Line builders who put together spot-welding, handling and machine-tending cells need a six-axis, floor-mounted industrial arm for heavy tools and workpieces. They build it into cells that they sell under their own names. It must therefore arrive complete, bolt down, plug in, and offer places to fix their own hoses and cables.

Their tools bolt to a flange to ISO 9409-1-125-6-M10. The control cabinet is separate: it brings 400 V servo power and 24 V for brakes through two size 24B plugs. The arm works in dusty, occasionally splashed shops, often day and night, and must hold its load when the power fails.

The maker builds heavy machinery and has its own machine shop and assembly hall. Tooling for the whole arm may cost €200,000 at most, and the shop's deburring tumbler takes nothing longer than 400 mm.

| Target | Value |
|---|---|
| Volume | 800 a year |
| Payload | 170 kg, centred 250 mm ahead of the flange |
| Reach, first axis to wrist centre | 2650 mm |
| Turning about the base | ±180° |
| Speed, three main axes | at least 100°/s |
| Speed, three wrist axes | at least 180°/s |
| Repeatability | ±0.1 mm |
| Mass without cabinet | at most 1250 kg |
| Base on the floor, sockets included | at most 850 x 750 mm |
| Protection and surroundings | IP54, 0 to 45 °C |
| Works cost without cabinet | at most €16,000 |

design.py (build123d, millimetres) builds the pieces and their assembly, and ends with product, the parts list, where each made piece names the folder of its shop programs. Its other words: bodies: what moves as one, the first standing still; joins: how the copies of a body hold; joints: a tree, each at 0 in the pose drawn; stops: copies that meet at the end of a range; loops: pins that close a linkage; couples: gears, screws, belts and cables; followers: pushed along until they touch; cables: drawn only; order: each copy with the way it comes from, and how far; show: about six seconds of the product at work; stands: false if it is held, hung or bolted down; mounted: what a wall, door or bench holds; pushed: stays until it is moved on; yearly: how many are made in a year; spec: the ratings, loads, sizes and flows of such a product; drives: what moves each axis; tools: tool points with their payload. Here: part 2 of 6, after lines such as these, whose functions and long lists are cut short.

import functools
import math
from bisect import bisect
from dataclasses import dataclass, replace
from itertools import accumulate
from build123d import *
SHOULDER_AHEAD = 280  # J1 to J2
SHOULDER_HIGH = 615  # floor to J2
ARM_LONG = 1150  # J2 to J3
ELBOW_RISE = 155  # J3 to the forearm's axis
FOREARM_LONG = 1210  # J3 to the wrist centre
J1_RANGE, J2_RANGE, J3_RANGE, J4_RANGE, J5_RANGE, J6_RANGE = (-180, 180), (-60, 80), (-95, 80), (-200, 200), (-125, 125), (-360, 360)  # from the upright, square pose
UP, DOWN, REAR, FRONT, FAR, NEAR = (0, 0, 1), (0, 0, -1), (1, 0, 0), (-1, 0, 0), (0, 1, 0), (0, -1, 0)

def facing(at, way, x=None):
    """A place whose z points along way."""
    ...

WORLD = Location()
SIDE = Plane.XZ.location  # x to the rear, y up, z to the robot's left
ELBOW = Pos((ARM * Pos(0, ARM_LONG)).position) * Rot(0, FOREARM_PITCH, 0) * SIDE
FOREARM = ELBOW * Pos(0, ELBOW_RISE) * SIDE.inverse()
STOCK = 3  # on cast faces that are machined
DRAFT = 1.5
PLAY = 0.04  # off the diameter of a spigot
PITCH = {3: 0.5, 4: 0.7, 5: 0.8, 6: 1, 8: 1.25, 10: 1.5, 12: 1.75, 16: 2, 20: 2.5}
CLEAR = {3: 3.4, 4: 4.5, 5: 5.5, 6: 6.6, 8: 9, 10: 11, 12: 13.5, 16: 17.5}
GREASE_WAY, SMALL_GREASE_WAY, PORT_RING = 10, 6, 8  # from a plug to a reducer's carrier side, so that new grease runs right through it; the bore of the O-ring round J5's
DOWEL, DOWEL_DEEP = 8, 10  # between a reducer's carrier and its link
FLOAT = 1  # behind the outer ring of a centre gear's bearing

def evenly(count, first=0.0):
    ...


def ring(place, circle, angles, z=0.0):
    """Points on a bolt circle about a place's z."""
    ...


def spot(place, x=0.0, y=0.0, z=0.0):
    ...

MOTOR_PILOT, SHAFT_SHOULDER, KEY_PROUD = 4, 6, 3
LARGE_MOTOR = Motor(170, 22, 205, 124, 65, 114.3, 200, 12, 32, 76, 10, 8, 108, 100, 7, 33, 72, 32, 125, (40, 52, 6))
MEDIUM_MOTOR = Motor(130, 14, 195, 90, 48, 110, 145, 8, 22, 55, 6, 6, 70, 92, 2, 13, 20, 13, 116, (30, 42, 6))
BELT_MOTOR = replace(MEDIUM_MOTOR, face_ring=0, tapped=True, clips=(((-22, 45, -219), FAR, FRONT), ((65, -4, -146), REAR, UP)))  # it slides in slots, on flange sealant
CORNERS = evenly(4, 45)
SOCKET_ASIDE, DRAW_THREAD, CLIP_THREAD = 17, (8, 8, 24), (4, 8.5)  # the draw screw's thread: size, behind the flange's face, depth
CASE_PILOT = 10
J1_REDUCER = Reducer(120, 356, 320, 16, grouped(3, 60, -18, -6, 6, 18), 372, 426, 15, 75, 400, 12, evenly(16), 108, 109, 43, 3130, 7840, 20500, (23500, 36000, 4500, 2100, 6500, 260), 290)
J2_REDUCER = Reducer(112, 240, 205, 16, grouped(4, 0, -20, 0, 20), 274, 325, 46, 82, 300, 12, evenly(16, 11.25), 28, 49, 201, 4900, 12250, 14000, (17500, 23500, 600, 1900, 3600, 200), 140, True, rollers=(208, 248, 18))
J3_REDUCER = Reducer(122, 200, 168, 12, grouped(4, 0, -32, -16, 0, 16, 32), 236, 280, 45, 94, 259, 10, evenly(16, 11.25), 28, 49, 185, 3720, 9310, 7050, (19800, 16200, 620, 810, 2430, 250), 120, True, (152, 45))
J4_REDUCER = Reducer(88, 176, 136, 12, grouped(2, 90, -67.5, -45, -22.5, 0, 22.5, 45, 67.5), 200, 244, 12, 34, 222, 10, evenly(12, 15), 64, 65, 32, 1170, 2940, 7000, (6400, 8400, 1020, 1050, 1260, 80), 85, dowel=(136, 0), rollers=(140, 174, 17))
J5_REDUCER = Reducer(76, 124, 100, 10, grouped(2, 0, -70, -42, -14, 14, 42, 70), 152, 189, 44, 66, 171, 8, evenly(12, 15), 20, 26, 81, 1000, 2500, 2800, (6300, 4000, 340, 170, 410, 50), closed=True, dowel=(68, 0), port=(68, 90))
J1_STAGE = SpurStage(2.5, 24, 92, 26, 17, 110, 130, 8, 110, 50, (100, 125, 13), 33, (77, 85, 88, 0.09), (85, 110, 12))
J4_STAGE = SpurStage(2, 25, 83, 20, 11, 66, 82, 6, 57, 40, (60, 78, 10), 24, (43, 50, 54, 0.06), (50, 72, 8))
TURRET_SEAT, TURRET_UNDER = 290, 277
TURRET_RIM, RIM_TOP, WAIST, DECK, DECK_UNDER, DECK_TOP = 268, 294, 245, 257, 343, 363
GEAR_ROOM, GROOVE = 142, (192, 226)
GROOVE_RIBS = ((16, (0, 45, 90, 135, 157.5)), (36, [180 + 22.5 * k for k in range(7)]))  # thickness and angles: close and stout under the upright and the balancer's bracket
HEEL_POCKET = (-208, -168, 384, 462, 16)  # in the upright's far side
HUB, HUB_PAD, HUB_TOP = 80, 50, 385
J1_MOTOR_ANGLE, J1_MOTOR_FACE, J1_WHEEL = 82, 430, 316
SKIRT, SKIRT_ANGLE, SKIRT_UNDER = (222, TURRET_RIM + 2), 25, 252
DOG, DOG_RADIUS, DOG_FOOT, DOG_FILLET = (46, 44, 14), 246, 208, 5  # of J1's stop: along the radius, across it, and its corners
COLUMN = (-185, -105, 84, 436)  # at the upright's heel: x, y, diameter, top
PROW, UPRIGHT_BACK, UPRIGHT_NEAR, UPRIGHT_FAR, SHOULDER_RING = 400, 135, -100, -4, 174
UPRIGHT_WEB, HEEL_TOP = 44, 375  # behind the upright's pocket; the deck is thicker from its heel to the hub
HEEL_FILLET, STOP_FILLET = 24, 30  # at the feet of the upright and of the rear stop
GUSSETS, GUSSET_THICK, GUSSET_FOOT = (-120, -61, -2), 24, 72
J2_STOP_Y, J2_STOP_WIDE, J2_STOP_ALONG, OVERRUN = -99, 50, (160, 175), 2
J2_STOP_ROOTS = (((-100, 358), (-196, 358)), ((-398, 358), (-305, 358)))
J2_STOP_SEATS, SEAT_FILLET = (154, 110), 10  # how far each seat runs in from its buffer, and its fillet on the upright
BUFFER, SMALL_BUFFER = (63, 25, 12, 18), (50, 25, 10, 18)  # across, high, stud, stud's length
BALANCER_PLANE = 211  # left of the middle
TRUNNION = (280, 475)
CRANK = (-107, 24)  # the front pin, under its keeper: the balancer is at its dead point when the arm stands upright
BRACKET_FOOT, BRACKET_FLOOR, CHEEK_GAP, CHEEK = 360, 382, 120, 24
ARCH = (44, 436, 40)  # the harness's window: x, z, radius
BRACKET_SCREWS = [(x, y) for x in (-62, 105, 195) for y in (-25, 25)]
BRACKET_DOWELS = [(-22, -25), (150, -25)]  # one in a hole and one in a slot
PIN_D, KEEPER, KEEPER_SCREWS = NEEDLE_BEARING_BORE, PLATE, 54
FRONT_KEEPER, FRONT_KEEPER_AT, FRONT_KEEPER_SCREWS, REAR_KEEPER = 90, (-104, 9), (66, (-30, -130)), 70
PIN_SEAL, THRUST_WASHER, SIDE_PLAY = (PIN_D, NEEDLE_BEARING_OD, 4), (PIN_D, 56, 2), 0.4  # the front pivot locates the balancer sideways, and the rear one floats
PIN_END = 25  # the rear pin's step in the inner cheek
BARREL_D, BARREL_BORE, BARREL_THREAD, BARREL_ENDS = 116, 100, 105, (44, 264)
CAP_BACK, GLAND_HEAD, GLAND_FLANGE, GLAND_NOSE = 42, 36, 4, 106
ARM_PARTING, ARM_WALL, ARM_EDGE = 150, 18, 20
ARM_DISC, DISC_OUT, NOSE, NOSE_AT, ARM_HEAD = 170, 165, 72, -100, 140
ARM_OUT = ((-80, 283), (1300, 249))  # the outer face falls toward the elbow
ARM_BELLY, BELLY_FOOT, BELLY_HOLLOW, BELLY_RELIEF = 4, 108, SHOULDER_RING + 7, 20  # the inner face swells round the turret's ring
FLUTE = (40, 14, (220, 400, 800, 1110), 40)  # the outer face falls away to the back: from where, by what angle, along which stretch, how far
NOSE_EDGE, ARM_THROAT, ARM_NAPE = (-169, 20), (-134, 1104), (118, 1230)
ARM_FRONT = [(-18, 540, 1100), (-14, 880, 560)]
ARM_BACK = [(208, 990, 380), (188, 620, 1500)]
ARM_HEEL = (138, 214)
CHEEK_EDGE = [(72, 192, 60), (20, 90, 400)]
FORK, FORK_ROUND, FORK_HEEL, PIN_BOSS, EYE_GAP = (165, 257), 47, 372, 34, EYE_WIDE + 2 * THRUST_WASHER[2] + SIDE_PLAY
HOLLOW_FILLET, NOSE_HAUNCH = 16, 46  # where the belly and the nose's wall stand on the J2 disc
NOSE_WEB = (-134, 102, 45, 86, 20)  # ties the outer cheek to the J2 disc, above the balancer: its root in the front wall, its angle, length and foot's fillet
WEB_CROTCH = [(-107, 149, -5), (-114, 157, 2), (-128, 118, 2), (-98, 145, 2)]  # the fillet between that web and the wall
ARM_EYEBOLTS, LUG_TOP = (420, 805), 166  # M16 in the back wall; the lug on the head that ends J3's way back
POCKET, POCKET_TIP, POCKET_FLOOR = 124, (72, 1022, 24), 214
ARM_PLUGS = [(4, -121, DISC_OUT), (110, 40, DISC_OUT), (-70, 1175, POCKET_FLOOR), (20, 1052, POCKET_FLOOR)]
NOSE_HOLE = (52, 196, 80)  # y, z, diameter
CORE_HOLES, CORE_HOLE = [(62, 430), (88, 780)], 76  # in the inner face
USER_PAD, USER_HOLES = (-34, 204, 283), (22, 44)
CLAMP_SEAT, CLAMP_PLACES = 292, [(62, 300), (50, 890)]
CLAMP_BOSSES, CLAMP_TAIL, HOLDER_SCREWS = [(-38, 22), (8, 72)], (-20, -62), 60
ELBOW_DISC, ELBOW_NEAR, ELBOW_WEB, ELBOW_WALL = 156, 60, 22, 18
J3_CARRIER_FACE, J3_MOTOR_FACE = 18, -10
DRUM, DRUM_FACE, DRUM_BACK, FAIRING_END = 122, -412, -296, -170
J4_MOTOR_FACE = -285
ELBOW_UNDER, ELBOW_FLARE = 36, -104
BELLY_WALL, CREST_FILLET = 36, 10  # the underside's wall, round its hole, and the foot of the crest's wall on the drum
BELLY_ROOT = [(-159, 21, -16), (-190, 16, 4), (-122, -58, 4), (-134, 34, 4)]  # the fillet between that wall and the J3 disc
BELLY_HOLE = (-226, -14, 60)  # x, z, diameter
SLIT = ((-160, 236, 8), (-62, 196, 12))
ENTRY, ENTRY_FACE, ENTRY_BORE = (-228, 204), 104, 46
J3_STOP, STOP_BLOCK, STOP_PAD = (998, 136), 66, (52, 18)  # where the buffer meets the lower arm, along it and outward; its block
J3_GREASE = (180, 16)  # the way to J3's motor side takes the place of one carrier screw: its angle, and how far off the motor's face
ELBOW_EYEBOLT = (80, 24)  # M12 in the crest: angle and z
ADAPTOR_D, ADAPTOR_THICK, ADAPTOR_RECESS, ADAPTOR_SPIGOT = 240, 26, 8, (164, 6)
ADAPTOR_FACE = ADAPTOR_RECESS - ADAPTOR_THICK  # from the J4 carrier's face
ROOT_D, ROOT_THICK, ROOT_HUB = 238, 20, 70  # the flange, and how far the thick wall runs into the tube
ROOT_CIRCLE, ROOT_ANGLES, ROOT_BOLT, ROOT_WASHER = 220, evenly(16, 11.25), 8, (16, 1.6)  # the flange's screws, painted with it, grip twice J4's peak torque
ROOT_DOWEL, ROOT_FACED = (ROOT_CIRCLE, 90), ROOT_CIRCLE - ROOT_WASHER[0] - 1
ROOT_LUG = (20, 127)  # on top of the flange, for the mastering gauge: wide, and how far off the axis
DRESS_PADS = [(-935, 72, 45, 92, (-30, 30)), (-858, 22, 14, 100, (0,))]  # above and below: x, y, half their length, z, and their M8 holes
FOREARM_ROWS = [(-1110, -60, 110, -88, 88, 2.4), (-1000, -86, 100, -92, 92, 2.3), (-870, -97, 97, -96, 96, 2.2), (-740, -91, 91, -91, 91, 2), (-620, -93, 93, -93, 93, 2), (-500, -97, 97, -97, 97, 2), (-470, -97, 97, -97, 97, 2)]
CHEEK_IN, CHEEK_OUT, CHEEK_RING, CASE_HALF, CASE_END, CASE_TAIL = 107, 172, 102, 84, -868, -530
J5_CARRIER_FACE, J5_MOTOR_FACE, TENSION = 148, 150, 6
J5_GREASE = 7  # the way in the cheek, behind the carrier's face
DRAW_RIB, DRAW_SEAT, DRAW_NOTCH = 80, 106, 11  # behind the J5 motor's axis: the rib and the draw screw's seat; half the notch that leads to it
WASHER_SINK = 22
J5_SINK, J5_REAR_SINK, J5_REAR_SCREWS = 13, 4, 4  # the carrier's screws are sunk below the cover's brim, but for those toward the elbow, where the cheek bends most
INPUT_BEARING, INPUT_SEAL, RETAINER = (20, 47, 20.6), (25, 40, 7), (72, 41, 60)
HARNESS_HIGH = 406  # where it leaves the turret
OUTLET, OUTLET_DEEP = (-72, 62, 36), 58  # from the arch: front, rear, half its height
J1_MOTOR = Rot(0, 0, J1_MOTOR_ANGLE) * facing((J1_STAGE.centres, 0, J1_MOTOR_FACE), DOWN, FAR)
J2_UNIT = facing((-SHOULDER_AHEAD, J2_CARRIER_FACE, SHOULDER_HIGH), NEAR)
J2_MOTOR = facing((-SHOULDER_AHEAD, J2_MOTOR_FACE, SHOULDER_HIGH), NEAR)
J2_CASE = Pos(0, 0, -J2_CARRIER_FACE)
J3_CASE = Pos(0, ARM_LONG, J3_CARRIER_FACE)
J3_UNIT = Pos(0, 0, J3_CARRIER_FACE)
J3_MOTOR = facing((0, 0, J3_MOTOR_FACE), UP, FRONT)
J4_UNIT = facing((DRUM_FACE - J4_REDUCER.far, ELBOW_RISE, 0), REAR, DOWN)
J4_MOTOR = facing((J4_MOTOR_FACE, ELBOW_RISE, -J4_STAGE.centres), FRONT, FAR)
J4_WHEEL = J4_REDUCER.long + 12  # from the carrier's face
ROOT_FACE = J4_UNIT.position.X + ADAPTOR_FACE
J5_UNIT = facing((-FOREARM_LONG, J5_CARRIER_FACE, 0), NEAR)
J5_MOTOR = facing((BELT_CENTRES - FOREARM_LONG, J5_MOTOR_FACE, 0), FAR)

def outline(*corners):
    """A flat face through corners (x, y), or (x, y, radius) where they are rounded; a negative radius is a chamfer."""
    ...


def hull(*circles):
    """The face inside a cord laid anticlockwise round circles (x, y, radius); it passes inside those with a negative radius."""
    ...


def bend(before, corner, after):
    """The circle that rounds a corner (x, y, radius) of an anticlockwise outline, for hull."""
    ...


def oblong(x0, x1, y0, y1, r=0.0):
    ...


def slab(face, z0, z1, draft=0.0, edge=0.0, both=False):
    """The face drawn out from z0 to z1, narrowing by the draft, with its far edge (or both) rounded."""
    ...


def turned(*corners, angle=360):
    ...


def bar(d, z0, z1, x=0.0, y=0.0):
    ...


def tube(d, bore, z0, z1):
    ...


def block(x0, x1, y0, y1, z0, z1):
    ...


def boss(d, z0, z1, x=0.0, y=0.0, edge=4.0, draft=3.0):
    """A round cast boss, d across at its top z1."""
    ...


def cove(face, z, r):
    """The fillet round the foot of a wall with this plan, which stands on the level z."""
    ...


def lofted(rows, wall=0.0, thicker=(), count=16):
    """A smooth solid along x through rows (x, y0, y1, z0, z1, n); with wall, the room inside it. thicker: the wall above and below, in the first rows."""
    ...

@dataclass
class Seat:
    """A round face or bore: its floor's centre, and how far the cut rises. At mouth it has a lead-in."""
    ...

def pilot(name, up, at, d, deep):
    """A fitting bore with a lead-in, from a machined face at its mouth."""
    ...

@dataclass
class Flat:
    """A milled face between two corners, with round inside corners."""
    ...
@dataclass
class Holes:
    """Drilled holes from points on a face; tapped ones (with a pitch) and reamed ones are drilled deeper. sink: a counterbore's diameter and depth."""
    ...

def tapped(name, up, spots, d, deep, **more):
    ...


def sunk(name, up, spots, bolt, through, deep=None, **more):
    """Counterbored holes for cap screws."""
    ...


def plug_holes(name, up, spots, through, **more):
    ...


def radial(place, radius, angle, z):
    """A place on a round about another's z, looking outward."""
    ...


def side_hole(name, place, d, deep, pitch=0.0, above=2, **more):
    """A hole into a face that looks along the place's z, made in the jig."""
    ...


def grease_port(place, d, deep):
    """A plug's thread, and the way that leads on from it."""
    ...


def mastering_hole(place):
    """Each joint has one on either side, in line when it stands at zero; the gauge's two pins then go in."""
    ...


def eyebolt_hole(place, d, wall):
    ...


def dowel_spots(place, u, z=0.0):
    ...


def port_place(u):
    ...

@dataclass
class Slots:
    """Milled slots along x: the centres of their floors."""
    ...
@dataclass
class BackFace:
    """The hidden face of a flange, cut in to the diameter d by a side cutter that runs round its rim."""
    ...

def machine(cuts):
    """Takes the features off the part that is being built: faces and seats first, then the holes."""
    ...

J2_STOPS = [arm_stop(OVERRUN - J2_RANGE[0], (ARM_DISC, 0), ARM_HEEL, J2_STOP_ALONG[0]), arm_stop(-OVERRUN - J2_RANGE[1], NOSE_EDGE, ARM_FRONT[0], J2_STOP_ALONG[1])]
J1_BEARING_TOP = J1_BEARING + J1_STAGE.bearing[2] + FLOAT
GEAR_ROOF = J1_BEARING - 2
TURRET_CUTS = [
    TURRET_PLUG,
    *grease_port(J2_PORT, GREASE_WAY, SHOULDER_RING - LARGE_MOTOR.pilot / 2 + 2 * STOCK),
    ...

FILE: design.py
def stop_slab(place, side, seat, root=()):
    """A stop's side view, through corners along and off its seat and then those of its root, drawn out to its width."""
    corners = [(*spot(place, 0, side * u, v)[::2], *radius) for u, v, *radius in seat]
    return Plane.XZ * slab(outline(*corners, *root), -J2_STOP_Y - J2_STOP_WIDE / 2, -J2_STOP_Y + J2_STOP_WIDE / 2, 0, 5, True)


def seat_fillets(shoulder, prow, hollow):
    """The upright between its two straight walls, with a fillet round each stop's seat where that runs into it."""
    back = math.atan2(hollow[1] - shoulder[1], hollow[0] - shoulder[0]) + math.acos((shoulder[2] - hollow[2]) / math.dist(shoulder[:2], hollow[:2]))
    heel = spot(Pos(*shoulder[:2]) * Rot(0, 0, math.degrees(back)), shoulder[2] - 10, -shoulder[2] - 40)[:2]
    with BuildPart() as body:
        add(Plane.XZ * slab(hull(shoulder, prow, (*heel, 10)), -UPRIGHT_FAR, -UPRIGHT_NEAR, 0, 6, True))
        for place, side, long in zip(J2_STOPS, (-1, 1), J2_STOP_SEATS):
            add(stop_slab(place, side, [(4 - long, 0, 8), (104 - long, 0), (104 - long, -20), (4 - long, -20, 8)]))
            fillet(body.edges(Select.NEW), SEAT_FILLET)
    return body.part


@functools.cache
def turret_body():
    j2, edge = (-SHOULDER_AHEAD, SHOULDER_HIGH), BALANCER_PLANE + CHEEK_GAP / 2 + CHEEK
    with BuildPart() as body:
        add(turned((0, TURRET_UNDER - STOCK), (GROOVE[0] + 4, TURRET_UNDER - STOCK), (GROOVE[0] + 8, TURRET_UNDER), (TURRET_RIM, TURRET_UNDER, 3), (TURRET_RIM, RIM_TOP, 4), (WAIST, RIM_TOP + 6, 12), (WAIST, DECK_UNDER + 4), (0, DECK_UNDER + 4)))
        add(Rot(0, 0, 180 - SKIRT_ANGLE) * turned((SKIRT[0], SKIRT_UNDER, 3), (SKIRT[1], SKIRT_UNDER, 4), (SKIRT[1], RIM_TOP - 6, 2), (SKIRT[0], RIM_TOP - 6), angle=2 * SKIRT_ANGLE))
        dog = oblong(-DOG[0] / 2, DOG[0] / 2, -DOG[1] / 2, DOG[1] / 2, DOG[2])
        dog = facing((-DOG_RADIUS, 0, SKIRT_UNDER), DOWN) * (slab(dog, 0, SKIRT_UNDER - DOG_FOOT, 0, 3) + cove(dog, 0, DOG_FILLET))
        add(dog.intersect(tube(2 * SKIRT[1], 2 * SKIRT[0], DOG_FOOT - 1, RIM_TOP)))
        add(boss(COLUMN[2], DECK_TOP - 4, COLUMN[3], *COLUMN[:2], edge=10, draft=DRAFT))
        deck = hull((0, 0, DECK), (-PROW + 16, 4, 16), (-PROW + 16, -124, 16), (-272, -254, -110), (0, 0, DECK), (-141, -262, -38), (-78, 22 - edge, 22), (205, 30 - edge, 30), (265, -122, -30))
        add(slab(deck, DECK_UNDER, DECK_TOP, 0, 3, True))
        gusset = outline((4 - PROW, DECK_UNDER + 4), (4 - PROW, DECK_UNDER - 4), (GUSSET_FOOT - PROW, TURRET_UNDER + 4, 20), (-190, TURRET_UNDER + 4), (-190, DECK_UNDER + 4))
        add([Plane.XZ * slab(gusset, -y - GUSSET_THICK / 2, -y + GUSSET_THICK / 2) for y in GUSSETS])
        add(slab(oblong(-84, 218, -BALANCER_PLANE - 46, -BALANCER_PLANE + 46, 20), DECK_UNDER + 2, DECK_UNDER - 6, 30))
        add(facing((BRACKET_SCREWS[0][0], BRACKET_SCREWS[0][1] - BALANCER_PLANE, DECK_UNDER + 2), DOWN) * boss(32, 0, 24, edge=8))
        add([boss(2 * HUB - 6, DECK_TOP - 4, HUB_TOP), boss(2 * HUB_PAD, HUB_TOP - 1, HUB_TOP + STOCK, edge=1)])
        half = LARGE_MOTOR.frame / 2 + 1
        add(Rot(0, 0, J1_MOTOR_ANGLE) * slab(oblong(J1_STAGE.centres - half, J1_STAGE.centres + half, -half, half, 14), DECK_TOP - 4, J1_MOTOR_FACE + STOCK, 1))
        shoulder, prow, hollow = (*j2, SHOULDER_RING), (6 - PROW, DECK_TOP - 4, 4), (-UPRIGHT_BACK + 60, 470, -60)
        upright = hull(shoulder, prow, (-UPRIGHT_BACK - 4, DECK_TOP - 4, 4), hollow)
        add([Plane.XZ * slab(upright, -UPRIGHT_FAR, -UPRIGHT_NEAR, 0, 6, True), seat_fillets(shoulder, prow, hollow)])
        near = J2_STOP_Y - J2_STOP_WIDE / 2
        add(slab(outline((-222, near), (-8, near, 8), (HUB_PAD, 0, 20), (-30, 32, 20), (-222, 32)), DECK_TOP - 4, HEEL_TOP, 0, 4))
        add([cove(oblong(x, -UPRIGHT_BACK, UPRIGHT_NEAR + 24, UPRIGHT_FAR, 6), z, HEEL_FILLET) for x, z in ((GUSSET_FOOT - PROW, DECK_TOP), (-190, HEEL_TOP))])
        lean = Pos(1 - PROW, 0, DECK_TOP - 4) * Rot(0, -12.5, 0)  # the front wall flares toward the deck
        add(lean * Plane.YZ.location * slab(outline((18, 0), (UPRIGHT_FAR - 8, 130), (UPRIGHT_NEAR + 8, 150), (UPRIGHT_NEAR - 4, 80, 200), (-138, 0)), 2, 26))
        add(Plane.YZ * slab(outline((UPRIGHT_FAR - 8, DECK_TOP - 4), (126, DECK_TOP - 4), (126, DECK_TOP + 8), (UPRIGHT_FAR - 8, 490)), -242, -222))  # rib
        add(slab(oblong(-116, 12, -156, -125, 4), DECK_TOP + 1, BRACKET_FOOT - 1), mode=Mode.SUBTRACT)  # where the stop keeps the cutter from the bracket's seat
        add(J2_MOTOR * bar(250, -STOCK - 1, 10))
        for place, side, long, root in zip(J2_STOPS, (-1, 1), J2_STOP_SEATS, J2_STOP_ROOTS):
            add(stop_slab(place, side, [(-long, 0), (28, 0), (28, -22)], root))
        top, toe = spot(J2_STOPS[0], 0, -28, -22)[::2], J2_STOP_ROOTS[0][0]
        x = toe[0] + (top[0] - toe[0]) * (HEEL_TOP - toe[1]) / (top[1] - toe[1])
        blend = outline(top, (x, HEEL_TOP, STOP_FILLET), (x + 2 * STOP_FILLET, HEEL_TOP), (x + 2 * STOP_FILLET, toe[1]), (-UPRIGHT_BACK, toe[1]))
        add(Plane.XZ * slab(blend, -J2_STOP_Y - J2_STOP_WIDE / 2, -J2_STOP_Y + J2_STOP_WIDE / 2))
        add(Plane.XZ * slab(oblong(-402, -368, 722, 754, 8), -20, 10, 0, 3, True))  # lug for a dress pack
    return body.part


@functools.cache
def turret_room():
    """What the cores keep free: the gear room and the groove round it, the pinion's way, the J2 reducer's recess and the upright's pockets."""
    r, seat = J1_REDUCER.carrier / 2 - STOCK, TURRET_SEAT - STOCK
    bearing, way = J1_STAGE.bearing[1] / 2 - STOCK, J1_STAGE.sleeve[2] / 2 - STOCK
    with BuildPart() as room:
        add(turned((GROOVE[0], 262), (GROOVE[1] - 6, 262), (GROOVE[1] - 6, 296), (GROOVE[1], 304), (GROOVE[1], DECK_UNDER, 10), (GROOVE[0], DECK_UNDER, 10)))
        add([Rot(0, 0, angle) * block(170, 240, -thick / 2, thick / 2, TURRET_UNDER + 4, DECK_TOP) for thick, angles in GROOVE_RIBS for angle in angles], mode=Mode.SUBTRACT)
        add(Rot(0, 0, 225) * turned((170, DECK_UNDER - 20), (240, DECK_UNDER - 20), (240, DECK_TOP), (170, DECK_TOP), angle=90), mode=Mode.SUBTRACT)
        add(turned((0, 262), (r, 262), (r, seat), (GEAR_ROOM, seat, 3), (GEAR_ROOM, GEAR_ROOF, 8), (80, GEAR_ROOF), (74, GEAR_ROOF - STOCK), (bearing, GEAR_ROOF - STOCK), (bearing, J1_BEARING_TOP - STOCK), (way, J1_BEARING_TOP - STOCK), (way, HUB_TOP + 25), (0, HUB_TOP + 25)))
        mouth = LARGE_MOTOR.pilot / 2 - STOCK
        add(Pos(*spot(J1_MOTOR)[:2]) * turned((0, TURRET_SEAT + 8), (37, TURRET_SEAT + 8, 5), (37, DECK_TOP + 2, 4), (66, DECK_TOP + 2, 12), (66, J1_MOTOR_FACE - 14, 8), (mouth, J1_MOTOR_FACE - 14), (mouth, J1_MOTOR_FACE + 25), (0, J1_MOTOR_FACE + 25)))
        body, flange = J2_REDUCER.body / 2 + 3, J2_REDUCER.flange / 2 + 2.5
        add(J2_UNIT * turned((0, -60), (mouth, -60), (mouth, STOCK), (J2_REDUCER.carrier / 2 - STOCK, STOCK), (J2_REDUCER.carrier / 2 - STOCK, 5 + STOCK), (body - 9, 5 + STOCK), (body - 6, 5), (body, 5, 3), (body, J2_REDUCER.near - 3, 2), (flange, J2_REDUCER.near - 3, 2), (flange, 90), (0, 90)))
        pocket = hull((-296, DECK_TOP + 16, 10), (-248, DECK_TOP + 16, 10), (-256, 414, 18), (-SHOULDER_AHEAD, SHOULDER_HIGH, -SHOULDER_RING - 8), (-352, 436, 10))
        add(Plane.XZ * slab(pocket, 150, UPRIGHT_WEB - UPRIGHT_FAR, 0, 8))
        add(Plane.XZ * slab(oblong(*HEEL_POCKET), -30, -UPRIGHT_NEAR - 22, 0, 10))
    return room.part


@functools.cache
def turret_casting():
    with BuildPart() as casting:
        add(turret_body())
        add(turret_room(), mode=Mode.SUBTRACT)
    return casting.part


def make_turret():
    with BuildPart() as turret:
        add(turret_casting())
        machine(TURRET_CUTS)
    return turret.part


# ================================================================ balancer bracket: x to the rear, y up, z = 0 on the balancer
BRACKET = Pos(0, -BALANCER_PLANE) * SIDE
CHEEK_FACE = CHEEK_GAP / 2 + CHEEK
REAR_KEEPER_SEAT = CHEEK_FACE - KEEPER
BRACKET_HOLES = sunk("foot screws", FAR, [(x, BRACKET_FLOOR, -y) for x, y in BRACKET_SCREWS], 16, BRACKET_FLOOR - BRACKET_FOOT, 2, above=2)
OUTLET_SEAT = CHEEK_FACE - 2
OUTLET_HOLES = [(-58, -27), (-58, 27), (51, 0)]
OUTLET_SCREWS = [(ARCH[0] + x, HARNESS_HIGH + y, OUTLET_SEAT) for x, y in OUTLET_HOLES]
BRACKET_CUTS = [
    Flat("foot", NEAR, (-135, BRACKET_FOOT, -CHEEK_FACE - 8), (275, BRACKET_FOOT, CHEEK_FACE + 8), 12),
    Holes("dowel hole", NEAR, [(x, BRACKET_FOOT, -y) for x, y in BRACKET_DOWELS[:1]], 12, BRACKET_FLOOR - BRACKET_FOOT + 1, ream=True),
    Slots("dowel slot", NEAR, [(x, BRACKET_FOOT + 17, -y) for x, y in BRACKET_DOWELS[1:]], 12, 4, 18),
    BRACKET_HOLES,
    Seat("keeper's recess", UP, (*TRUNNION, REAR_KEEPER_SEAT), REAR_KEEPER + 1, KEEPER + 1),
    pilot("pin bore", UP, (*TRUNNION, REAR_KEEPER_SEAT), PIN_D, REAR_KEEPER_SEAT - CHEEK_GAP / 2 + 2),
    Holes("pin end's bore", UP, [(*TRUNNION, -CHEEK_GAP / 2)], PIN_END, CHEEK + 1, ream=True, above=2),
    tapped("keeper screws", UP, ring(Pos(*TRUNNION, REAR_KEEPER_SEAT), KEEPER_SCREWS, evenly(2, 90)), 6, 14),
    tapped("holes for a dress pack", UP, [(x, 515, CHEEK_FACE) for x in (144, 183)], 10, CHEEK + 3),
    Flat("outlet's seat", UP, (ARCH[0] + OUTLET[0] - 3, HARNESS_HIGH - OUTLET[2] - 3, OUTLET_SEAT), (ARCH[0] + OUTLET[1] + 3, HARNESS_HIGH + OUTLET[2] + 3, OUTLET_SEAT), 3),
    tapped("outlet's screws", UP, OUTLET_SCREWS, 6, 14),
]


@functools.cache
def bracket_body():
    foot = BRACKET_FOOT - STOCK - 2
    side = outline((-108, foot), (240, foot, 10), (272, 410, 40), (350, TRUNNION[1], 42), (282, 532, 30), (262, 576, 14), (92, 576, 190), (-108, 398, 20))
    with BuildPart() as body:
        add([slab(side, 0, way * CHEEK_FACE, 1.2, 5) for way in (1, -1)])
    return body.part


@functools.cache
def bracket_room():
    x, y, r = ARCH
    with BuildPart() as room:
        add(slab(oblong(-140, 380, BRACKET_FLOOR, 610), -CHEEK_GAP / 2, CHEEK_GAP / 2))
        fillet(room.edges().filter_by(Axis.X).group_by(Axis.Y)[0], 8)
        add(slab(outline((x - r, BRACKET_FLOOR + 3, 8), (x + r, BRACKET_FLOOR + 3, 8), (x + r, y + r, r - 1), (x - r, y + r, r - 1)), 0, CHEEK_FACE + 15))
        add(slab(outline((-140, BRACKET_FLOOR), (x + r - 4, BRACKET_FLOOR, 12), (x + r + 20, 610), (-140, 610)), -CHEEK_FACE - 15, 0))
    return room.part


@functools.cache
def bracket_casting():
    with BuildPart() as casting:
        add(bracket_body())
        add(bracket_room(), mode=Mode.SUBTRACT)
    return casting.part


def make_balancer_bracket():
    with BuildPart() as bracket:
        add(bracket_casting())
        machine(BRACKET_CUTS)
    return bracket.part


# ================================================================ lower arm
J2_FLANGE = J2_CASE.position.Z + J2_REDUCER.far
J3_FLANGE = J3_CASE.position.Z + J3_REDUCER.far
FRONT_KEEPER_SEAT = 270
PIN_FLOOR, THRUST_FACE = FORK[0] - 3, BALANCER_PLANE - EYE_GAP / 2
FRONT_KEEPER_SPOTS = [(CRANK[0] - FRONT_KEEPER_AT[0], CRANK[1] - FRONT_KEEPER_AT[1]), *[at[:2] for at in ring(WORLD, *FRONT_KEEPER_SCREWS)]]  # one screw in the pin, two in the arm
ARM_PLUG_HOLES = plug_holes("grease plugs", UP, ARM_PLUGS, ARM_WALL, jig=True)
CLAMP_BOSS_SPOTS = [(x + u, y + v, CLAMP_SEAT) for x, y in CLAMP_PLACES for u, v in CLAMP_BOSSES]
USER_SPOTS = ring(Pos(USER_PAD) * Rot(0, 0, -14), math.hypot(*USER_HOLES), [s * math.degrees(math.atan2(USER_HOLES[1], USER_HOLES[0])) + a for a in (0, 180) for s in (1, -1)])


def back_wall(along):
    """A place on the lower arm's back, at the parting."""
    (x0, y0, *_), (x1, y1, *_) = (ARM_HEEL, ARM_BACK[1]) if along < ARM_BACK[1][1] else ARM_BACK[::-1]
    slope = (x1 - x0) / (y1 - y0)
    return facing((x0 + slope * (along - y0), along, ARM_PARTING), (1, -slope, 0))


ARM_CUTS = [
    *[eyebolt_hole(back_wall(along), 16, ARM_WALL + 3) for along in ARM_EYEBOLTS],
    mastering_hole(radial(WORLD, ARM_DISC, 0, ARM_PARTING - 8)),
    mastering_hole(radial(Pos(0, ARM_LONG), ARM_HEAD + 1, 45, LUG_TOP + 24)),
    ARM_PLUG_HOLES,
    Seat("J2 face", DOWN, (0, 0, J2_FLANGE), 2 * ARM_DISC + 6, STOCK + 3),
    pilot("J2 pilot", DOWN, (0, 0, J2_FLANGE), J2_REDUCER.body, CASE_PILOT + 2),
    tapped("J2 case screws", DOWN, ring(J2_CASE, J2_REDUCER.case_circle, J2_REDUCER.case_angles, J2_REDUCER.far), J2_REDUCER.case_bolt, 25),
    Seat("J3 face", DOWN, (0, ARM_LONG, J3_FLANGE), 2 * ARM_HEAD + 8, STOCK + 2),
    pilot("J3 pilot", DOWN, (0, ARM_LONG, J3_FLANGE), J3_REDUCER.body, CASE_PILOT + 2),
    tapped("J3 case screws", DOWN, ring(J3_CASE, J3_REDUCER.case_circle, J3_REDUCER.case_angles, J3_REDUCER.far), J3_REDUCER.case_bolt, 21),
    Seat("keeper's recess", UP, (*FRONT_KEEPER_AT, FRONT_KEEPER_SEAT), FRONT_KEEPER + 2, 15),
    Seat("pin head's bore and thrust face", UP, (*CRANK, THRUST_FACE), THRUST_WASHER[1], FRONT_KEEPER_SEAT - THRUST_FACE, fit=True),
    Seat("pin bore", UP, (*CRANK, PIN_FLOOR), PIN_D, THRUST_FACE - PIN_FLOOR, fit=True),
    tapped("keeper screws", UP, ring(Pos(*FRONT_KEEPER_AT, FRONT_KEEPER_SEAT), *FRONT_KEEPER_SCREWS), 6, FRONT_KEEPER_SEAT - FORK[1] + 3),
    *[Seat("clamp boss", UP, p, 36, STOCK + 1) for p in CLAMP_BOSS_SPOTS],
    tapped("clamp plates' screws", UP, CLAMP_BOSS_SPOTS, 8, 16),
    Seat("user pad", UP, USER_PAD, 100, STOCK + 1),
    tapped("user holes", UP, USER_SPOTS, 8, 14),
]
NOSE_CIRCLE, HEAD_CIRCLE = (NOSE_AT, 0, NOSE), (0, ARM_LONG, ARM_HEAD + 2)
BACK_BENDS = [bend(ARM_HEEL, ARM_BACK[1], ARM_BACK[0]), bend(ARM_BACK[1], ARM_BACK[0], ARM_NAPE)]
FRONT_BENDS = [bend(ARM_THROAT, ARM_FRONT[1], ARM_FRONT[0]), bend(ARM_FRONT[1], ARM_FRONT[0], NOSE_EDGE)]
HEEL_CIRCLE, HEEL_HOLLOW = bend(CHEEK_EDGE[0], (*ARM_HEEL, 30), ARM_BACK[1]), bend((ARM_DISC, 0), (*ARM_HEEL, 150), ARM_BACK[1])
CHEEK_BENDS = [bend((-32, -28), CHEEK_EDGE[1], CHEEK_EDGE[0]), bend(CHEEK_EDGE[1], CHEEK_EDGE[0], ARM_HEEL)]
NOSE_SLOPE = math.degrees(math.atan2(ARM_FRONT[0][0] - NOSE_EDGE[0], ARM_FRONT[0][1] - NOSE_EDGE[1]))
NOSE_HOLE_PLACE = Pos(NOSE_AT, 0, NOSE_HOLE[1]) * Rot(0, 0, -NOSE_SLOPE) * facing((-NOSE + 1.5, NOSE_HOLE[0] - 18, 0), FRONT)
# J3's stops, in the elbow's coordinates: one buffer meets the arm's throat, the other the lug on its head.
THROAT_ANGLE = math.degrees(math.asin((FRONT_BENDS[0][1] - J3_STOP[0]) / FRONT_BENDS[0][2]))
THROAT = Pos(FRONT_BENDS[0][0], FRONT_BENDS[0][1] - ARM_LONG, J3_STOP[1]) * Rot(0, 0, THROAT_ANGLE) * facing((-FRONT_BENDS[0][2], 0, 0), REAR, UP)
J3_BUFFER = Rot(0, 0, -J3_RANGE[1] - OVERRUN) * THROAT * Pos(0, 0, -BUFFER[1])
J3_REAR_BUFFER = J3_BUFFER * facing((0, -STOP_BLOCK / 2, -SMALL_BUFFER[0] / 2 - 4), NEAR)
HEAD_LUG = Pos(0, ARM_LONG) * Rot(0, 0, J3_RANGE[0] - OVERRUN) * J3_REAR_BUFFER * Pos(0, 0, SMALL_BUFFER[1])


def arm_outline(inset, *foot):
    return hull(*[(x, y, r - inset) for x, y, r in (*foot, *BACK_BENDS, HEAD_CIRCLE, *FRONT_BENDS)])


def arm_depth(inset):
    """The arm's thickness along its length, between the inner face with its belly and the outer face."""
    (y0, z0), (y1, z1) = ARM_OUT
    inner = [(1320, J3_FLANGE - STOCK + inset), (960, J3_FLANGE - STOCK + inset, 900), (400, ARM_BELLY + inset, 700), (230, ARM_BELLY + inset, 120), (BELLY_FOOT + inset, 52 + inset / 2, 10)]
    foot = [(BELLY_FOOT - 4 + inset, J2_FLANGE - STOCK + inset, 4), (-200, J2_FLANGE - STOCK + inset)]
    return Plane.YZ * slab(outline((-200, z0 + 3 - inset), (1320, z1 - 0.5 - inset), *inner, *foot), -300, 300)


def belly_hollow(more):
    """Room for the turret's ring, and for its front wall when the arm lies forward."""
    return hull((0, 0, BELLY_HOLLOW + more), (*ring(WORLD, 240, [180 + BELLY_RELIEF])[0][:2], BELLY_HOLLOW + more))


def flute(inset):
    """What the outer face loses along its back."""
    x, angle, (a, b, c, d), deep = FLUTE
    (y0, z0), (y1, z1) = ARM_OUT
    face = lambda y: z0 + (z1 - z0) * (y - y0) / (y1 - y0) - inset - z0
    cut = outline((a - 60, face(a) + deep + 30), (b, face(b), 300), (c, face(c), 300), (d + 50, face(d) + deep + 30))
    return Pos(x, 0, z0) * Rot(0, angle, 0) * Plane.YZ.location * slab(cut, -100, 220)


@functools.cache
def arm_body():
    with BuildPart() as outer:
        add(slab(arm_outline(0, NOSE_CIRCLE, *CHEEK_BENDS, HEEL_CIRCLE), ARM_PARTING, 300, 1.1))
        add(arm_depth(0), mode=Mode.INTERSECT)
        fillet(outer.faces().sort_by(Axis.Z)[-1].edges(), ARM_EDGE)
        add(flute(0), mode=Mode.SUBTRACT)
    with BuildPart() as body:
        add(slab(arm_outline(0, NOSE_CIRCLE, (0, 0, ARM_DISC), HEEL_HOLLOW), ARM_PARTING, 0, 1.1))
        add(arm_depth(0), mode=Mode.INTERSECT)
        add(slab(belly_hollow(3), -10, J2_FLANGE - STOCK, 1.35, HOLLOW_FILLET), mode=Mode.SUBTRACT)
        add(outer.part)
        add(turned((0, ARM_PARTING - 10), (ARM_DISC - 1, ARM_PARTING - 10), (ARM_DISC - 0.1, ARM_PARTING), (ARM_DISC - 0.6, DISC_OUT, 5), (0, DISC_OUT)))
        lug = outline(*[(*spot(HEAD_LUG, 0, u, v)[:2], r) for u, v, r in ((80, 0, 3), (-25, 0, 4), (-25, 22, 12), (90, 120, 3))])
        add([slab(lug, ARM_PARTING, z, 1.1, 2) for z in (J3_FLANGE + 2, LUG_TOP)])
        add([boss(24, z - 44, z + STOCK, x, y, edge=2) for x, y, z in CLAMP_BOSS_SPOTS])
        add(Pos(*USER_PAD[:2]) * Rot(0, 0, -14) * slab(oblong(-24, 24, -38, 38, 10), USER_PAD[2] - 18, USER_PAD[2] + STOCK, 4))
        add(slab(hull((0, ARM_LONG, POCKET - 2), POCKET_TIP), 270, POCKET_FLOOR, 2, 8), mode=Mode.SUBTRACT)
    return body.part

@functools.cache
def arm_room():
    """The hollow, the fork in which the balancer swings, and the core's ways out."""
    with BuildPart() as room:
        add(slab(arm_outline(ARM_WALL + 1, NOSE_CIRCLE, HEEL_CIRCLE), 0, 300))
        add(arm_depth(ARM_WALL), mode=Mode.INTERSECT)
        add([flute(ARM_WALL), slab(belly_hollow(ARM_WALL), 0, FORK[0]), block(-300, 300, -200, 150, FORK[1], 320), bar(2 * ARM_HEAD, 0, 300, 0, ARM_LONG)], mode=Mode.SUBTRACT)
        add(slab(hull((0, ARM_LONG, POCKET + 10), (*POCKET_TIP[:2], POCKET_TIP[2] + ARM_WALL)), POCKET_FLOOR - ARM_WALL, 300), mode=Mode.SUBTRACT)
        add(block(-300, 300, ARM_LONG - 30, 1400, 0, 300), mode=Mode.SUBTRACT)
        add(slab(hull((*CRANK, FORK_ROUND), (CRANK[0] - 38, -190, 10), (190, -190, 10), (190, FORK_HEEL, 10)), *FORK))
        x, z, r = CRANK[0] - FORK_ROUND - 1, FORK[0], NOSE_HAUNCH
        haunch = outline((x - 4, z - 4), (x + r + 4, z - 4), (x + r + 4, z), (x, z, r), (x, z + r + 4), (x - 4, z + r + 4))
        add((Plane.XZ * slab(haunch, -CRANK[1], NOSE + 8)).intersect(bar(2 * NOSE + 4, z - 4, FORK[1], NOSE_AT)), mode=Mode.SUBTRACT)
        heel = hull((120, 236, 10), (190, 236, 10), (190, FORK_HEEL, 10), (120, FORK_HEEL - 78, 10))
        add(slab(heel, BALANCER_PLANE - BARREL_D / 2 - 1, BALANCER_PLANE + GLAND_NOSE / 2 + 2))  # for the barrel, when the arm leans on its rear buffer
        add([boss(2 * PIN_BOSS, z, BALANCER_PLANE + way * (EYE_GAP / 2 + 2), *CRANK) for z, way in ((FORK[0] - 1, -1), (FORK[1] + 1, 1))], mode=Mode.SUBTRACT)
        add(boss(THRUST_WASHER[1] - 3, THRUST_FACE - 3, THRUST_FACE + STOCK, *CRANK, edge=1), mode=Mode.SUBTRACT)
        x, y, angle, long, r = NOSE_WEB
        web = outline((0, z - 4), (long + r + 1, z - 4), (long + r + 1, z), (long, z, r), (long, FORK[1] + 20), (0, FORK[1] + 20))
        add([Pos(x, y) * Rot(0, 0, angle) * Plane.XZ.location * slab(web, -ARM_WALL / 2, ARM_WALL / 2), slab(hull(*WEB_CROTCH), z - 4, FORK[1] + 20)], mode=Mode.SUBTRACT)
        add(NOSE_HOLE_PLACE * bar(NOSE_HOLE[2], -34, 18))
        add([bar(CORE_HOLE, ARM_BELLY - 12, 140, x, y) for x, y in CORE_HOLES])
    return room.part


@functools.cache
def arm_chambers():
    """The grease rooms behind the two reducers."""
    j2, j3 = J2_REDUCER.body / 2 - STOCK, J3_REDUCER.body / 2 - STOCK
    return [turned((0, J2_FLANGE - 30), (j2 + 0.5, J2_FLANGE - 30), (j2 + 0.5, J2_FLANGE + 14), (j2 + 2, J2_FLANGE + 16), (j2 + 2, DISC_OUT - 13, 3), (0, DISC_OUT - 13)),
            Pos(0, ARM_LONG) * turned((0, J3_FLANGE - 30), (j3, J3_FLANGE - 30), (j3, J3_FLANGE + 14), (j3 + 2, J3_FLANGE + 16), (j3 + 2, POCKET_FLOOR - ARM_WALL, 8), (0, POCKET_FLOOR - ARM_WALL))]


@functools.cache
def arm_casting():
    with BuildPart() as casting:
        add(arm_body())
        add([arm_room(), *arm_chambers()], mode=Mode.SUBTRACT)
    return casting.part


def make_lower_arm():
    with BuildPart() as arm:
        add(arm_casting())
        machine(ARM_CUTS)
    return arm.part


# ================================================================ elbow housing
J4_AXIS = facing((0, ELBOW_RISE, 0), REAR, DOWN)  # its z is the housing's x
J4_BEARING = J4_UNIT.position.X + J4_WHEEL + J4_STAGE.journal
J4_SEAL = J4_BEARING + J4_STAGE.bearing[2] + FLOAT + 1
J3_CARRIER_HOLES = sunk("carrier screws", DOWN, ring(J3_MOTOR, J3_REDUCER.carrier_circle, [a for a in J3_REDUCER.carrier_angles if a != J3_GREASE[0]]), J3_REDUCER.carrier_bolt, J3_CARRIER_FACE - J3_MOTOR_FACE + 4)
ENTRY_SCREWS = ring(Pos(*ENTRY, ENTRY_FACE), 66, evenly(2, 60))
ELBOW_BELLY = (-335, ELBOW_UNDER - 210, -210)  # the hollow curve of the underside
ELBOW_CREST = [(-145, 128, 140), (DRUM_FACE + 40, ELBOW_RISE + DRUM - 24, 20)]
TOP_LUG, FAR_EAR = (DRUM_FACE + 48, ELBOW_RISE + DRUM + 26, 0), (DRUM_FACE, 92, -138)
GREASE_BOSS = (-362, 108, 128)
ELBOW_PLUGS = [plug_holes("grease plug", UP, [GREASE_BOSS], 56, jig=True), plug_holes("grease plug", DOWN, [(-340, ELBOW_RISE, -J4_STAGE.centres - MEDIUM_MOTOR.frame / 2 - 5)], 27, jig=True)]
J3_PORT = radial(J3_MOTOR, ELBOW_DISC - 0.5, *J3_GREASE)
EAR_SCREW = tapped("cable bracket's screw", FRONT, [FAR_EAR], 8, 24)
ELBOW_CUTS = [
    Holes("lug's hole", FRONT, [(TOP_LUG[0] - 14, TOP_LUG[1], 0)], CLEAR[8], 30, above=4, jig=True),
    *[side_hole("buffer stud", place, size[2], size[3] + 1, PITCH[size[2]]) for place, size in ((J3_BUFFER, BUFFER), (J3_REAR_BUFFER, SMALL_BUFFER))],
    eyebolt_hole(radial(Pos(*ELBOW_CREST[0][:2]), ELBOW_CREST[0][2], *ELBOW_EYEBOLT), 12, ELBOW_WALL + 2),
    mastering_hole(radial(WORLD, ELBOW_DISC - 1, 45, ELBOW_NEAR - 24)),
    mastering_hole(facing((DRUM_FACE + 8, ELBOW_RISE + DRUM + 2, 0), FAR)),
    Holes("carrier's dowel", UP, dowel_spots(J3_UNIT, J3_REDUCER), DOWEL, DOWEL_DEEP, ream=True),
    *ELBOW_PLUGS,
    *grease_port(J3_PORT, GREASE_WAY, ELBOW_DISC - LARGE_MOTOR.pilot / 2 + 2 * STOCK),
    Seat("J3 carrier's land", UP, spot(J3_UNIT, z=5), J3_REDUCER.body - 8, STOCK + 1),
    pilot("J3 carrier's seat", UP, spot(J3_UNIT, z=5), J3_REDUCER.carrier, 5),
    Seat("conduit's seat", UP, (*ENTRY, ENTRY_FACE), 88, STOCK + 1),
    tapped("conduit socket's screws", UP, ENTRY_SCREWS, 6, 14),
    Seat("J3 motor's face", DOWN, spot(J3_MOTOR), 250, STOCK + 3),
    pilot("J3 motor's pilot", DOWN, spot(J3_MOTOR), LARGE_MOTOR.pilot, MOTOR_PILOT + 3),
    J3_CARRIER_HOLES,
    tapped("J3 motor's screws", DOWN, ring(J3_MOTOR, LARGE_MOTOR.circle, CORNERS), LARGE_MOTOR.bolt, 21),
    Seat("J4 face", FRONT, (DRUM_FACE, ELBOW_RISE, 0), 2 * DRUM + 8, STOCK + 1),
    Flat("ear's face", FRONT, (DRUM_FACE, FAR_EAR[1] - 44, FAR_EAR[2] - 24), (DRUM_FACE, FAR_EAR[1] + 32, FAR_EAR[2] + 60), STOCK + 1),
    pilot("J4 pilot", FRONT, (DRUM_FACE, ELBOW_RISE, 0), J4_REDUCER.body, CASE_PILOT + 2),
    tapped("J4 case screws", FRONT, ring(J4_UNIT, J4_REDUCER.case_circle, J4_REDUCER.case_angles, J4_REDUCER.far), J4_REDUCER.case_bolt, 22),
    EAR_SCREW,
    Seat("bearing face", FRONT, (J4_BEARING, ELBOW_RISE, 0), 108, STOCK + 1),
    pilot("bearing seat", FRONT, (J4_BEARING, ELBOW_RISE, 0), J4_STAGE.bearing[1], J4_STAGE.bearing[2] + FLOAT),
    pilot("seal seat", FRONT, (J4_SEAL - 1, ELBOW_RISE, 0), J4_STAGE.seal[1], J4_STAGE.seal[2] + 1),
    Flat("J4 motor's face", REAR, (J4_MOTOR_FACE, ELBOW_RISE - 72, -J4_STAGE.centres - 76), (J4_MOTOR_FACE, ELBOW_RISE + 76, -J4_STAGE.centres + 70), STOCK + 3),
    pilot("J4 motor's pilot", REAR, spot(J4_MOTOR), MEDIUM_MOTOR.pilot, MOTOR_PILOT + 3),
    tapped("J4 motor's screws", REAR, ring(J4_MOTOR, MEDIUM_MOTOR.circle, CORNERS), MEDIUM_MOTOR.bolt, 19),
]


@functools.cache
def elbow_body():
    front = DRUM_FACE - STOCK
    with BuildPart() as body:
        side = hull((0, 0, ELBOW_DISC), *ELBOW_CREST, (DRUM_FACE + 20, ELBOW_UNDER + 16, 16), ELBOW_BELLY)
        add([slab(side, 0, ELBOW_NEAR, DRAFT, 10), slab(side, 0, J3_MOTOR_FACE + 1, DRAFT, 3)])
        flare = hull((-120, -60, 30), (-170, 60, 20), (DRUM_FACE + 24, 100, 20), (DRUM_FACE + 24, ELBOW_UNDER + 20.5, 20), (*ELBOW_BELLY[:2], ELBOW_BELLY[2] - 0.5))
        wedge = Plane.XZ * slab(outline((-90, 10), (-440, 10), (-440, ELBOW_FLARE), (-300, ELBOW_FLARE, 120), (-120, -6)), -200, 200)
        add(slab(flare, 0, ELBOW_FLARE - 10, DRAFT).intersect(wedge))
        add(J4_AXIS * turned((0, front), (DRUM + 2, front), (DRUM + 2, DRUM_FACE + 16, 3), (DRUM - 2, DRUM_FACE + 24, 3), (DRUM - 3, DRUM_BACK + 16, 160), (52, FAIRING_END, 10), (0, FAIRING_END)))
        half = MEDIUM_MOTOR.frame / 2 + 5
        add(slab(oblong(-376, J4_MOTOR_FACE + STOCK + 4, ELBOW_RISE - half - 3, ELBOW_RISE + half + 3, 12), 0, -J4_STAGE.centres - half, 1.1, 10))
        add(boss(244, 0, J3_MOTOR_FACE - STOCK, edge=1))
        add(boss(80, 20, ENTRY_FACE + STOCK, *ENTRY, edge=3))
        add(boss(52, 20, GREASE_BOSS[2], *GREASE_BOSS[:2], edge=6))
        for y in (212, 240):  # pads for a valve box
            add(slab(oblong(-335, -285, y - 10, y + 10, 8), 20, 112 - (y - 212) * 0.7, DRAFT, 4))
        lug = oblong(TOP_LUG[0] - 15, TOP_LUG[0] + 15, TOP_LUG[1] - 50, TOP_LUG[1] + 12, 6)
        add([slab(lug, 0, way * 18, DRAFT, 4) for way in (1, -1)])
        add(slab(oblong(front, DRUM_FACE + 20, FAR_EAR[1] - 18, FAR_EAR[1] + 20, 5), -50, FAR_EAR[2] - 14, 1.1, 3))
        stop, half = J3_BUFFER * Plane.YZ.location * Pos(0, -STOP_BLOCK / 2, -J3_STOP[1]), STOP_BLOCK / 2
        add(stop * slab(oblong(-half, half, -half, half, 4), ELBOW_NEAR - 10, J3_STOP[1] + half, 0, 3))
        add(stop * slab(oblong(-half - 10, half + 10, -half - 10, half + 10, 14), ELBOW_NEAR - 1, ELBOW_NEAR + 14, 36))
        add(facing((DRUM_FACE + 34, ELBOW_UNDER + 6, 0), NEAR) * slab(oblong(-12, 12, -26, 26, 6), 0, 12, 6, 2))  # pad for a clip
    return body.part


@functools.cache
def elbow_room():
    """The J4 gear room, the J3 reducer's recess, and the open far side with its ways for cables."""
    inner = ELBOW_NEAR - ELBOW_WEB
    with BuildPart() as room:
        pocket = hull((12, 16, ELBOW_DISC - ELBOW_WALL - 20), (*ELBOW_CREST[0][:2], ELBOW_CREST[0][2] - ELBOW_WALL), (DRUM_BACK + 12, ELBOW_RISE + DRUM - ELBOW_WALL - 17, 12), (DRUM_BACK + 12, ELBOW_UNDER + BELLY_WALL + 12, 12), (*ELBOW_BELLY[:2], ELBOW_BELLY[2] - BELLY_WALL))
        add(slab(pocket, -130, inner, 0, 6))
        add(J4_AXIS * turned((0, DRUM_BACK + 1), (DRUM - 19, DRUM_BACK + 1, 6), (DRUM - 20, DRUM_BACK + 16, 20), (40, FAIRING_END - 14, 10), (0, FAIRING_END - 14)))
        add([bar(2 * ELBOW_DISC - 24, J3_MOTOR_FACE - STOCK - 1, 80), slab(hull(*BELLY_ROOT), -140, ELBOW_NEAR)], mode=Mode.SUBTRACT)
        add(slab(hull((0, 0, 2 * STOP_PAD[0]), (*spot(J3_BUFFER, z=-STOP_BLOCK / 2)[:2], STOP_PAD[0])), ELBOW_NEAR, STOP_PAD[1], 0, 6), mode=Mode.SUBTRACT)
        add(block(-400, J4_MOTOR_FACE + STOCK, ELBOW_RISE - 74, ELBOW_RISE + 74, -200, -J4_STAGE.centres + 68), mode=Mode.SUBTRACT)
        add(slab(oblong(DRUM_BACK + 4, -160, ELBOW_RISE + 76, ELBOW_RISE + DRUM + 20, 12), -130, J3_MOTOR_FACE - 2, 0, CREST_FILLET))
        add(bar(ENTRY_BORE, 20, ENTRY_FACE + 20, *ENTRY))
        add(slab(hull(*SLIT), 20, ELBOW_NEAR + 20))
        add(facing((BELLY_HOLE[0], 20, BELLY_HOLE[1]), (-0.3, -1, 0)) * bar(BELLY_HOLE[2], -50, 30))
        r, mouth = J3_REDUCER.carrier / 2 - STOCK, LARGE_MOTOR.pilot / 2 - STOCK
        add(J3_UNIT * turned((0, -55), (mouth, -55), (mouth, STOCK), (r, STOCK), (r, 5 + STOCK), (J3_REDUCER.body / 2 - 6, 5 + STOCK), (J3_REDUCER.body / 2 - 3, 5), (J3_REDUCER.body / 2 + 3, 5, 3), (J3_REDUCER.body / 2 + 4, 65), (0, 65)))
        r, bearing = J4_REDUCER.body / 2 - STOCK, J4_STAGE.bearing[1] / 2 - STOCK - 3
        add(J4_AXIS * turned((0, DRUM_FACE - 30), (r, DRUM_FACE - 30), (r, DRUM_FACE + 14), (r + 1, DRUM_FACE + 16), (r + 1, J4_BEARING + 2, 8), (56, J4_BEARING + 2), (51, J4_BEARING - STOCK), (bearing, J4_BEARING - STOCK), (bearing, J4_SEAL + 4), (28, J4_SEAL + 4), (28, DRUM_BACK + 10), (0, DRUM_BACK + 10)))
        mouth = MEDIUM_MOTOR.pilot / 2 - STOCK
        add(J4_MOTOR * turned((0, -25), (mouth, -25), (mouth, 12), (mouth, 26, 6), (44, 34, 10), (44, 80, 8), (0, 80)))
    return room.part


@functools.cache
def elbow_casting():
    with BuildPart() as casting:
        add(elbow_body())
        add(elbow_room(), mode=Mode.SUBTRACT)
    return casting.part


def make_elbow_housing():
    with BuildPart() as elbow:
        add(elbow_casting())
        machine(ELBOW_CUTS)
    return elbow.part


# ================================================================ forearm and belt cover
ROOT = facing((ROOT_FACE, 0, 0), FRONT)
J5_X, MOTOR_X = -FOREARM_LONG, J5_MOTOR.position.X
J4_CARRIER = FOREARM.inverse() * ELBOW * J4_UNIT
ROOT_HOLES = Holes("flange screws", REAR, ring(J4_CARRIER, ROOT_CIRCLE, ROOT_ANGLES, ADAPTOR_FACE), CLEAR[ROOT_BOLT], ROOT_THICK + STOCK + 1)
J5_CARRIER_SPOTS = sorted(ring(J5_UNIT, J5_REDUCER.carrier_circle, J5_REDUCER.carrier_angles, J5_CARRIER_FACE - CHEEK_OUT), reverse=True)
J5_CARRIER_HOLES = Holes("carrier screws", FAR, J5_CARRIER_SPOTS[J5_REAR_SCREWS:], CLEAR[J5_REDUCER.carrier_bolt], CHEEK_OUT - J5_CARRIER_FACE + 5, sink=(WASHER_SINK, J5_SINK))
J5_REAR_HOLES = replace(J5_CARRIER_HOLES, name="carrier's rear screws", spots=J5_CARRIER_SPOTS[:J5_REAR_SCREWS], sink=(WASHER_SINK, J5_REAR_SINK))
J5_MOTOR_SPOTS = ring(J5_MOTOR, BELT_MOTOR.circle, CORNERS)
J5_MOTOR_GRIP = 9
DRAW_SCREW = facing((MOTOR_X + DRAW_SEAT, J5_MOTOR_FACE - DRAW_THREAD[1], 0), REAR)  # it draws the motor back, and so tightens the belt
RETAINER_SPOTS = ring(facing((J5_X, CHEEK_OUT, 0), FAR), RETAINER[2], CORNERS)
BELT_COVER_SPOTS = [(J5_X - 72, CHEEK_OUT, 0), (CASE_END - 22, CHEEK_OUT, 0), *[(x, CHEEK_OUT, s * z) for x, z in ((J5_X - 25, 68), (-1110, 68), (MOTOR_X, 63)) for s in (1, -1)]]
VENT = (-1058, 34)  # the cored window behind the belt: x and diameter
J5_PORT, J5_PORT_MOUTH = radial(J5_UNIT, CHEEK_RING - 0.5, J5_REDUCER.port[1], -J5_GREASE), port_place(J5_REDUCER)
FOREARM_CUTS = [
    *grease_port(J5_PORT, SMALL_GREASE_WAY, CHEEK_RING - J5_REDUCER.port[0] / 2 + 1),
    Holes("grease way", NEAR, [spot(J5_UNIT * J5_PORT_MOUTH)], SMALL_GREASE_WAY, J5_GREASE + 1),
    Seat("root face", REAR, (ROOT_FACE, 0, 0), 2 * ROOT_LUG[1] + 8, STOCK + 1),
    pilot("root pilot", REAR, (ROOT_FACE, 0, 0), ADAPTOR_SPIGOT[0], ADAPTOR_SPIGOT[1] + 2),
    BackFace("washers' face", REAR, (ROOT_FACE - ROOT_THICK, 0, 0), ROOT_FACED, ROOT_D, 6),
    ROOT_HOLES,
    Holes("adaptor's dowel", REAR, ring(J4_CARRIER, ROOT_DOWEL[0], ROOT_DOWEL[1:], ADAPTOR_FACE), DOWEL + PLAY / 2, DOWEL_DEEP + 4, ream=True),
    Holes("carrier's dowel", NEAR, dowel_spots(J5_UNIT, J5_REDUCER), DOWEL, DOWEL_DEEP, ream=True),
    side_hole("draw screw", DRAW_SCREW, CLEAR[DRAW_THREAD[0]], DRAW_SEAT - DRAW_RIB + 1),
    mastering_hole(Pos(ROOT_FACE - ROOT_THICK / 2, 0, ROOT_LUG[1])),
    mastering_hole(Pos(J5_X, CHEEK_IN + 20, CHEEK_RING)),
    *[tapped("holes for a dress pack", way, [(x + u, y, way[2] * z) for x, y, _, z, holes in DRESS_PADS for u in holes], 8, 8, jig=True) for way in (UP, DOWN)],
    Flat("cover's face", FAR, (J5_X - CHEEK_RING - 10, CHEEK_OUT, -CHEEK_RING - 10), (CASE_END + 40, CHEEK_OUT, CHEEK_RING + 10), STOCK + 1),
    pilot("input bearing's seat", FAR, (J5_X, CHEEK_OUT, 0), INPUT_BEARING[1], INPUT_BEARING[2]),
    Seat("input shaft's way", FAR, (J5_X, J5_CARRIER_FACE - STOCK - 1, 0), RETAINER[1], 10),
    J5_CARRIER_HOLES,
    J5_REAR_HOLES,
    tapped("retainer's screws", FAR, RETAINER_SPOTS, 5, 12),
    Slots("motor's slots", FAR, [(x, J5_MOTOR_FACE - STOCK - 1, z) for x, _, z in J5_MOTOR_SPOTS], CLEAR[8], TENSION, CHEEK_OUT - J5_MOTOR_FACE + STOCK + 2),
    Slots("motor screws' recesses", FAR, [(x, J5_MOTOR_FACE + J5_MOTOR_GRIP, z) for x, _, z in J5_MOTOR_SPOTS], WASHER_SINK, TENSION, CHEEK_OUT - J5_MOTOR_FACE - J5_MOTOR_GRIP + 1),
    tapped("cover's screws", FAR, BELT_COVER_SPOTS, 5, 14),
    Seat("J5 carrier's land", NEAR, spot(J5_UNIT, z=5), J5_REDUCER.body - 4, STOCK + 1),
    pilot("J5 carrier's seat", NEAR, spot(J5_UNIT, z=5), J5_REDUCER.carrier, 5),
    Flat("J5 motor's face", NEAR, (MOTOR_X - 76, J5_MOTOR_FACE, -70), (MOTOR_X + 76, J5_MOTOR_FACE, 70), STOCK + 1, 26),
    Slots("J5 motor's pilot", NEAR, [spot(J5_MOTOR, z=MOTOR_PILOT + 2)], BELT_MOTOR.pilot + 0.4, TENSION, MOTOR_PILOT + 3),
]


@functools.cache
def forearm_body():
    face = CHEEK_OUT + STOCK
    with BuildPart() as case:
        add(Plane.XZ * slab(hull((J5_X, 0, CHEEK_RING), (CASE_END - 60, 0, CASE_HALF + 1), (CASE_TAIL - 30, 0, 50), (CASE_END - 60, 0, CASE_HALF + 1)), -10, -face - 20))
        add(slab(outline((-1400, 0), (CASE_TAIL + 30, 0), (CASE_TAIL + 30, 80), (CASE_END + 10, face, 150), (-1400, face)), -150, 150), mode=Mode.INTERSECT)
        fillet([e for e in case.edges() if e.bounding_box().min.Y > 60 and e.bounding_box().size.X > 1], 14)
    with BuildPart() as body:
        add([lofted(FOREARM_ROWS), case.part])
        add(ROOT * turned((0, -STOCK), (ROOT_D / 2, -STOCK), (ROOT_D / 2, ROOT_THICK + 2), (ROOT_FACED / 2 - 1, ROOT_THICK + 2, 3), (94, ROOT_HUB), (0, ROOT_HUB)))
        add(Plane.YZ * slab(oblong(-ROOT_LUG[0] / 2, ROOT_LUG[0] / 2, ROOT_CIRCLE / 2, ROOT_LUG[1], 3), ROOT_FACE + STOCK, ROOT_FACE - ROOT_THICK + 1))
        add([slab(oblong(x - long, x + long, y - 18, y + 18, 10), 0, way * z, DRAFT, 3) for x, y, long, z, _ in DRESS_PADS for way in (1, -1)])
        draw = DRAW_SCREW.position
        add(Plane.YZ * slab(oblong(draw.Y - DRAW_NOTCH, CHEEK_OUT + 30, -DRAW_NOTCH, DRAW_NOTCH, 8), draw.X, CASE_TAIL), mode=Mode.SUBTRACT)
    return body.part
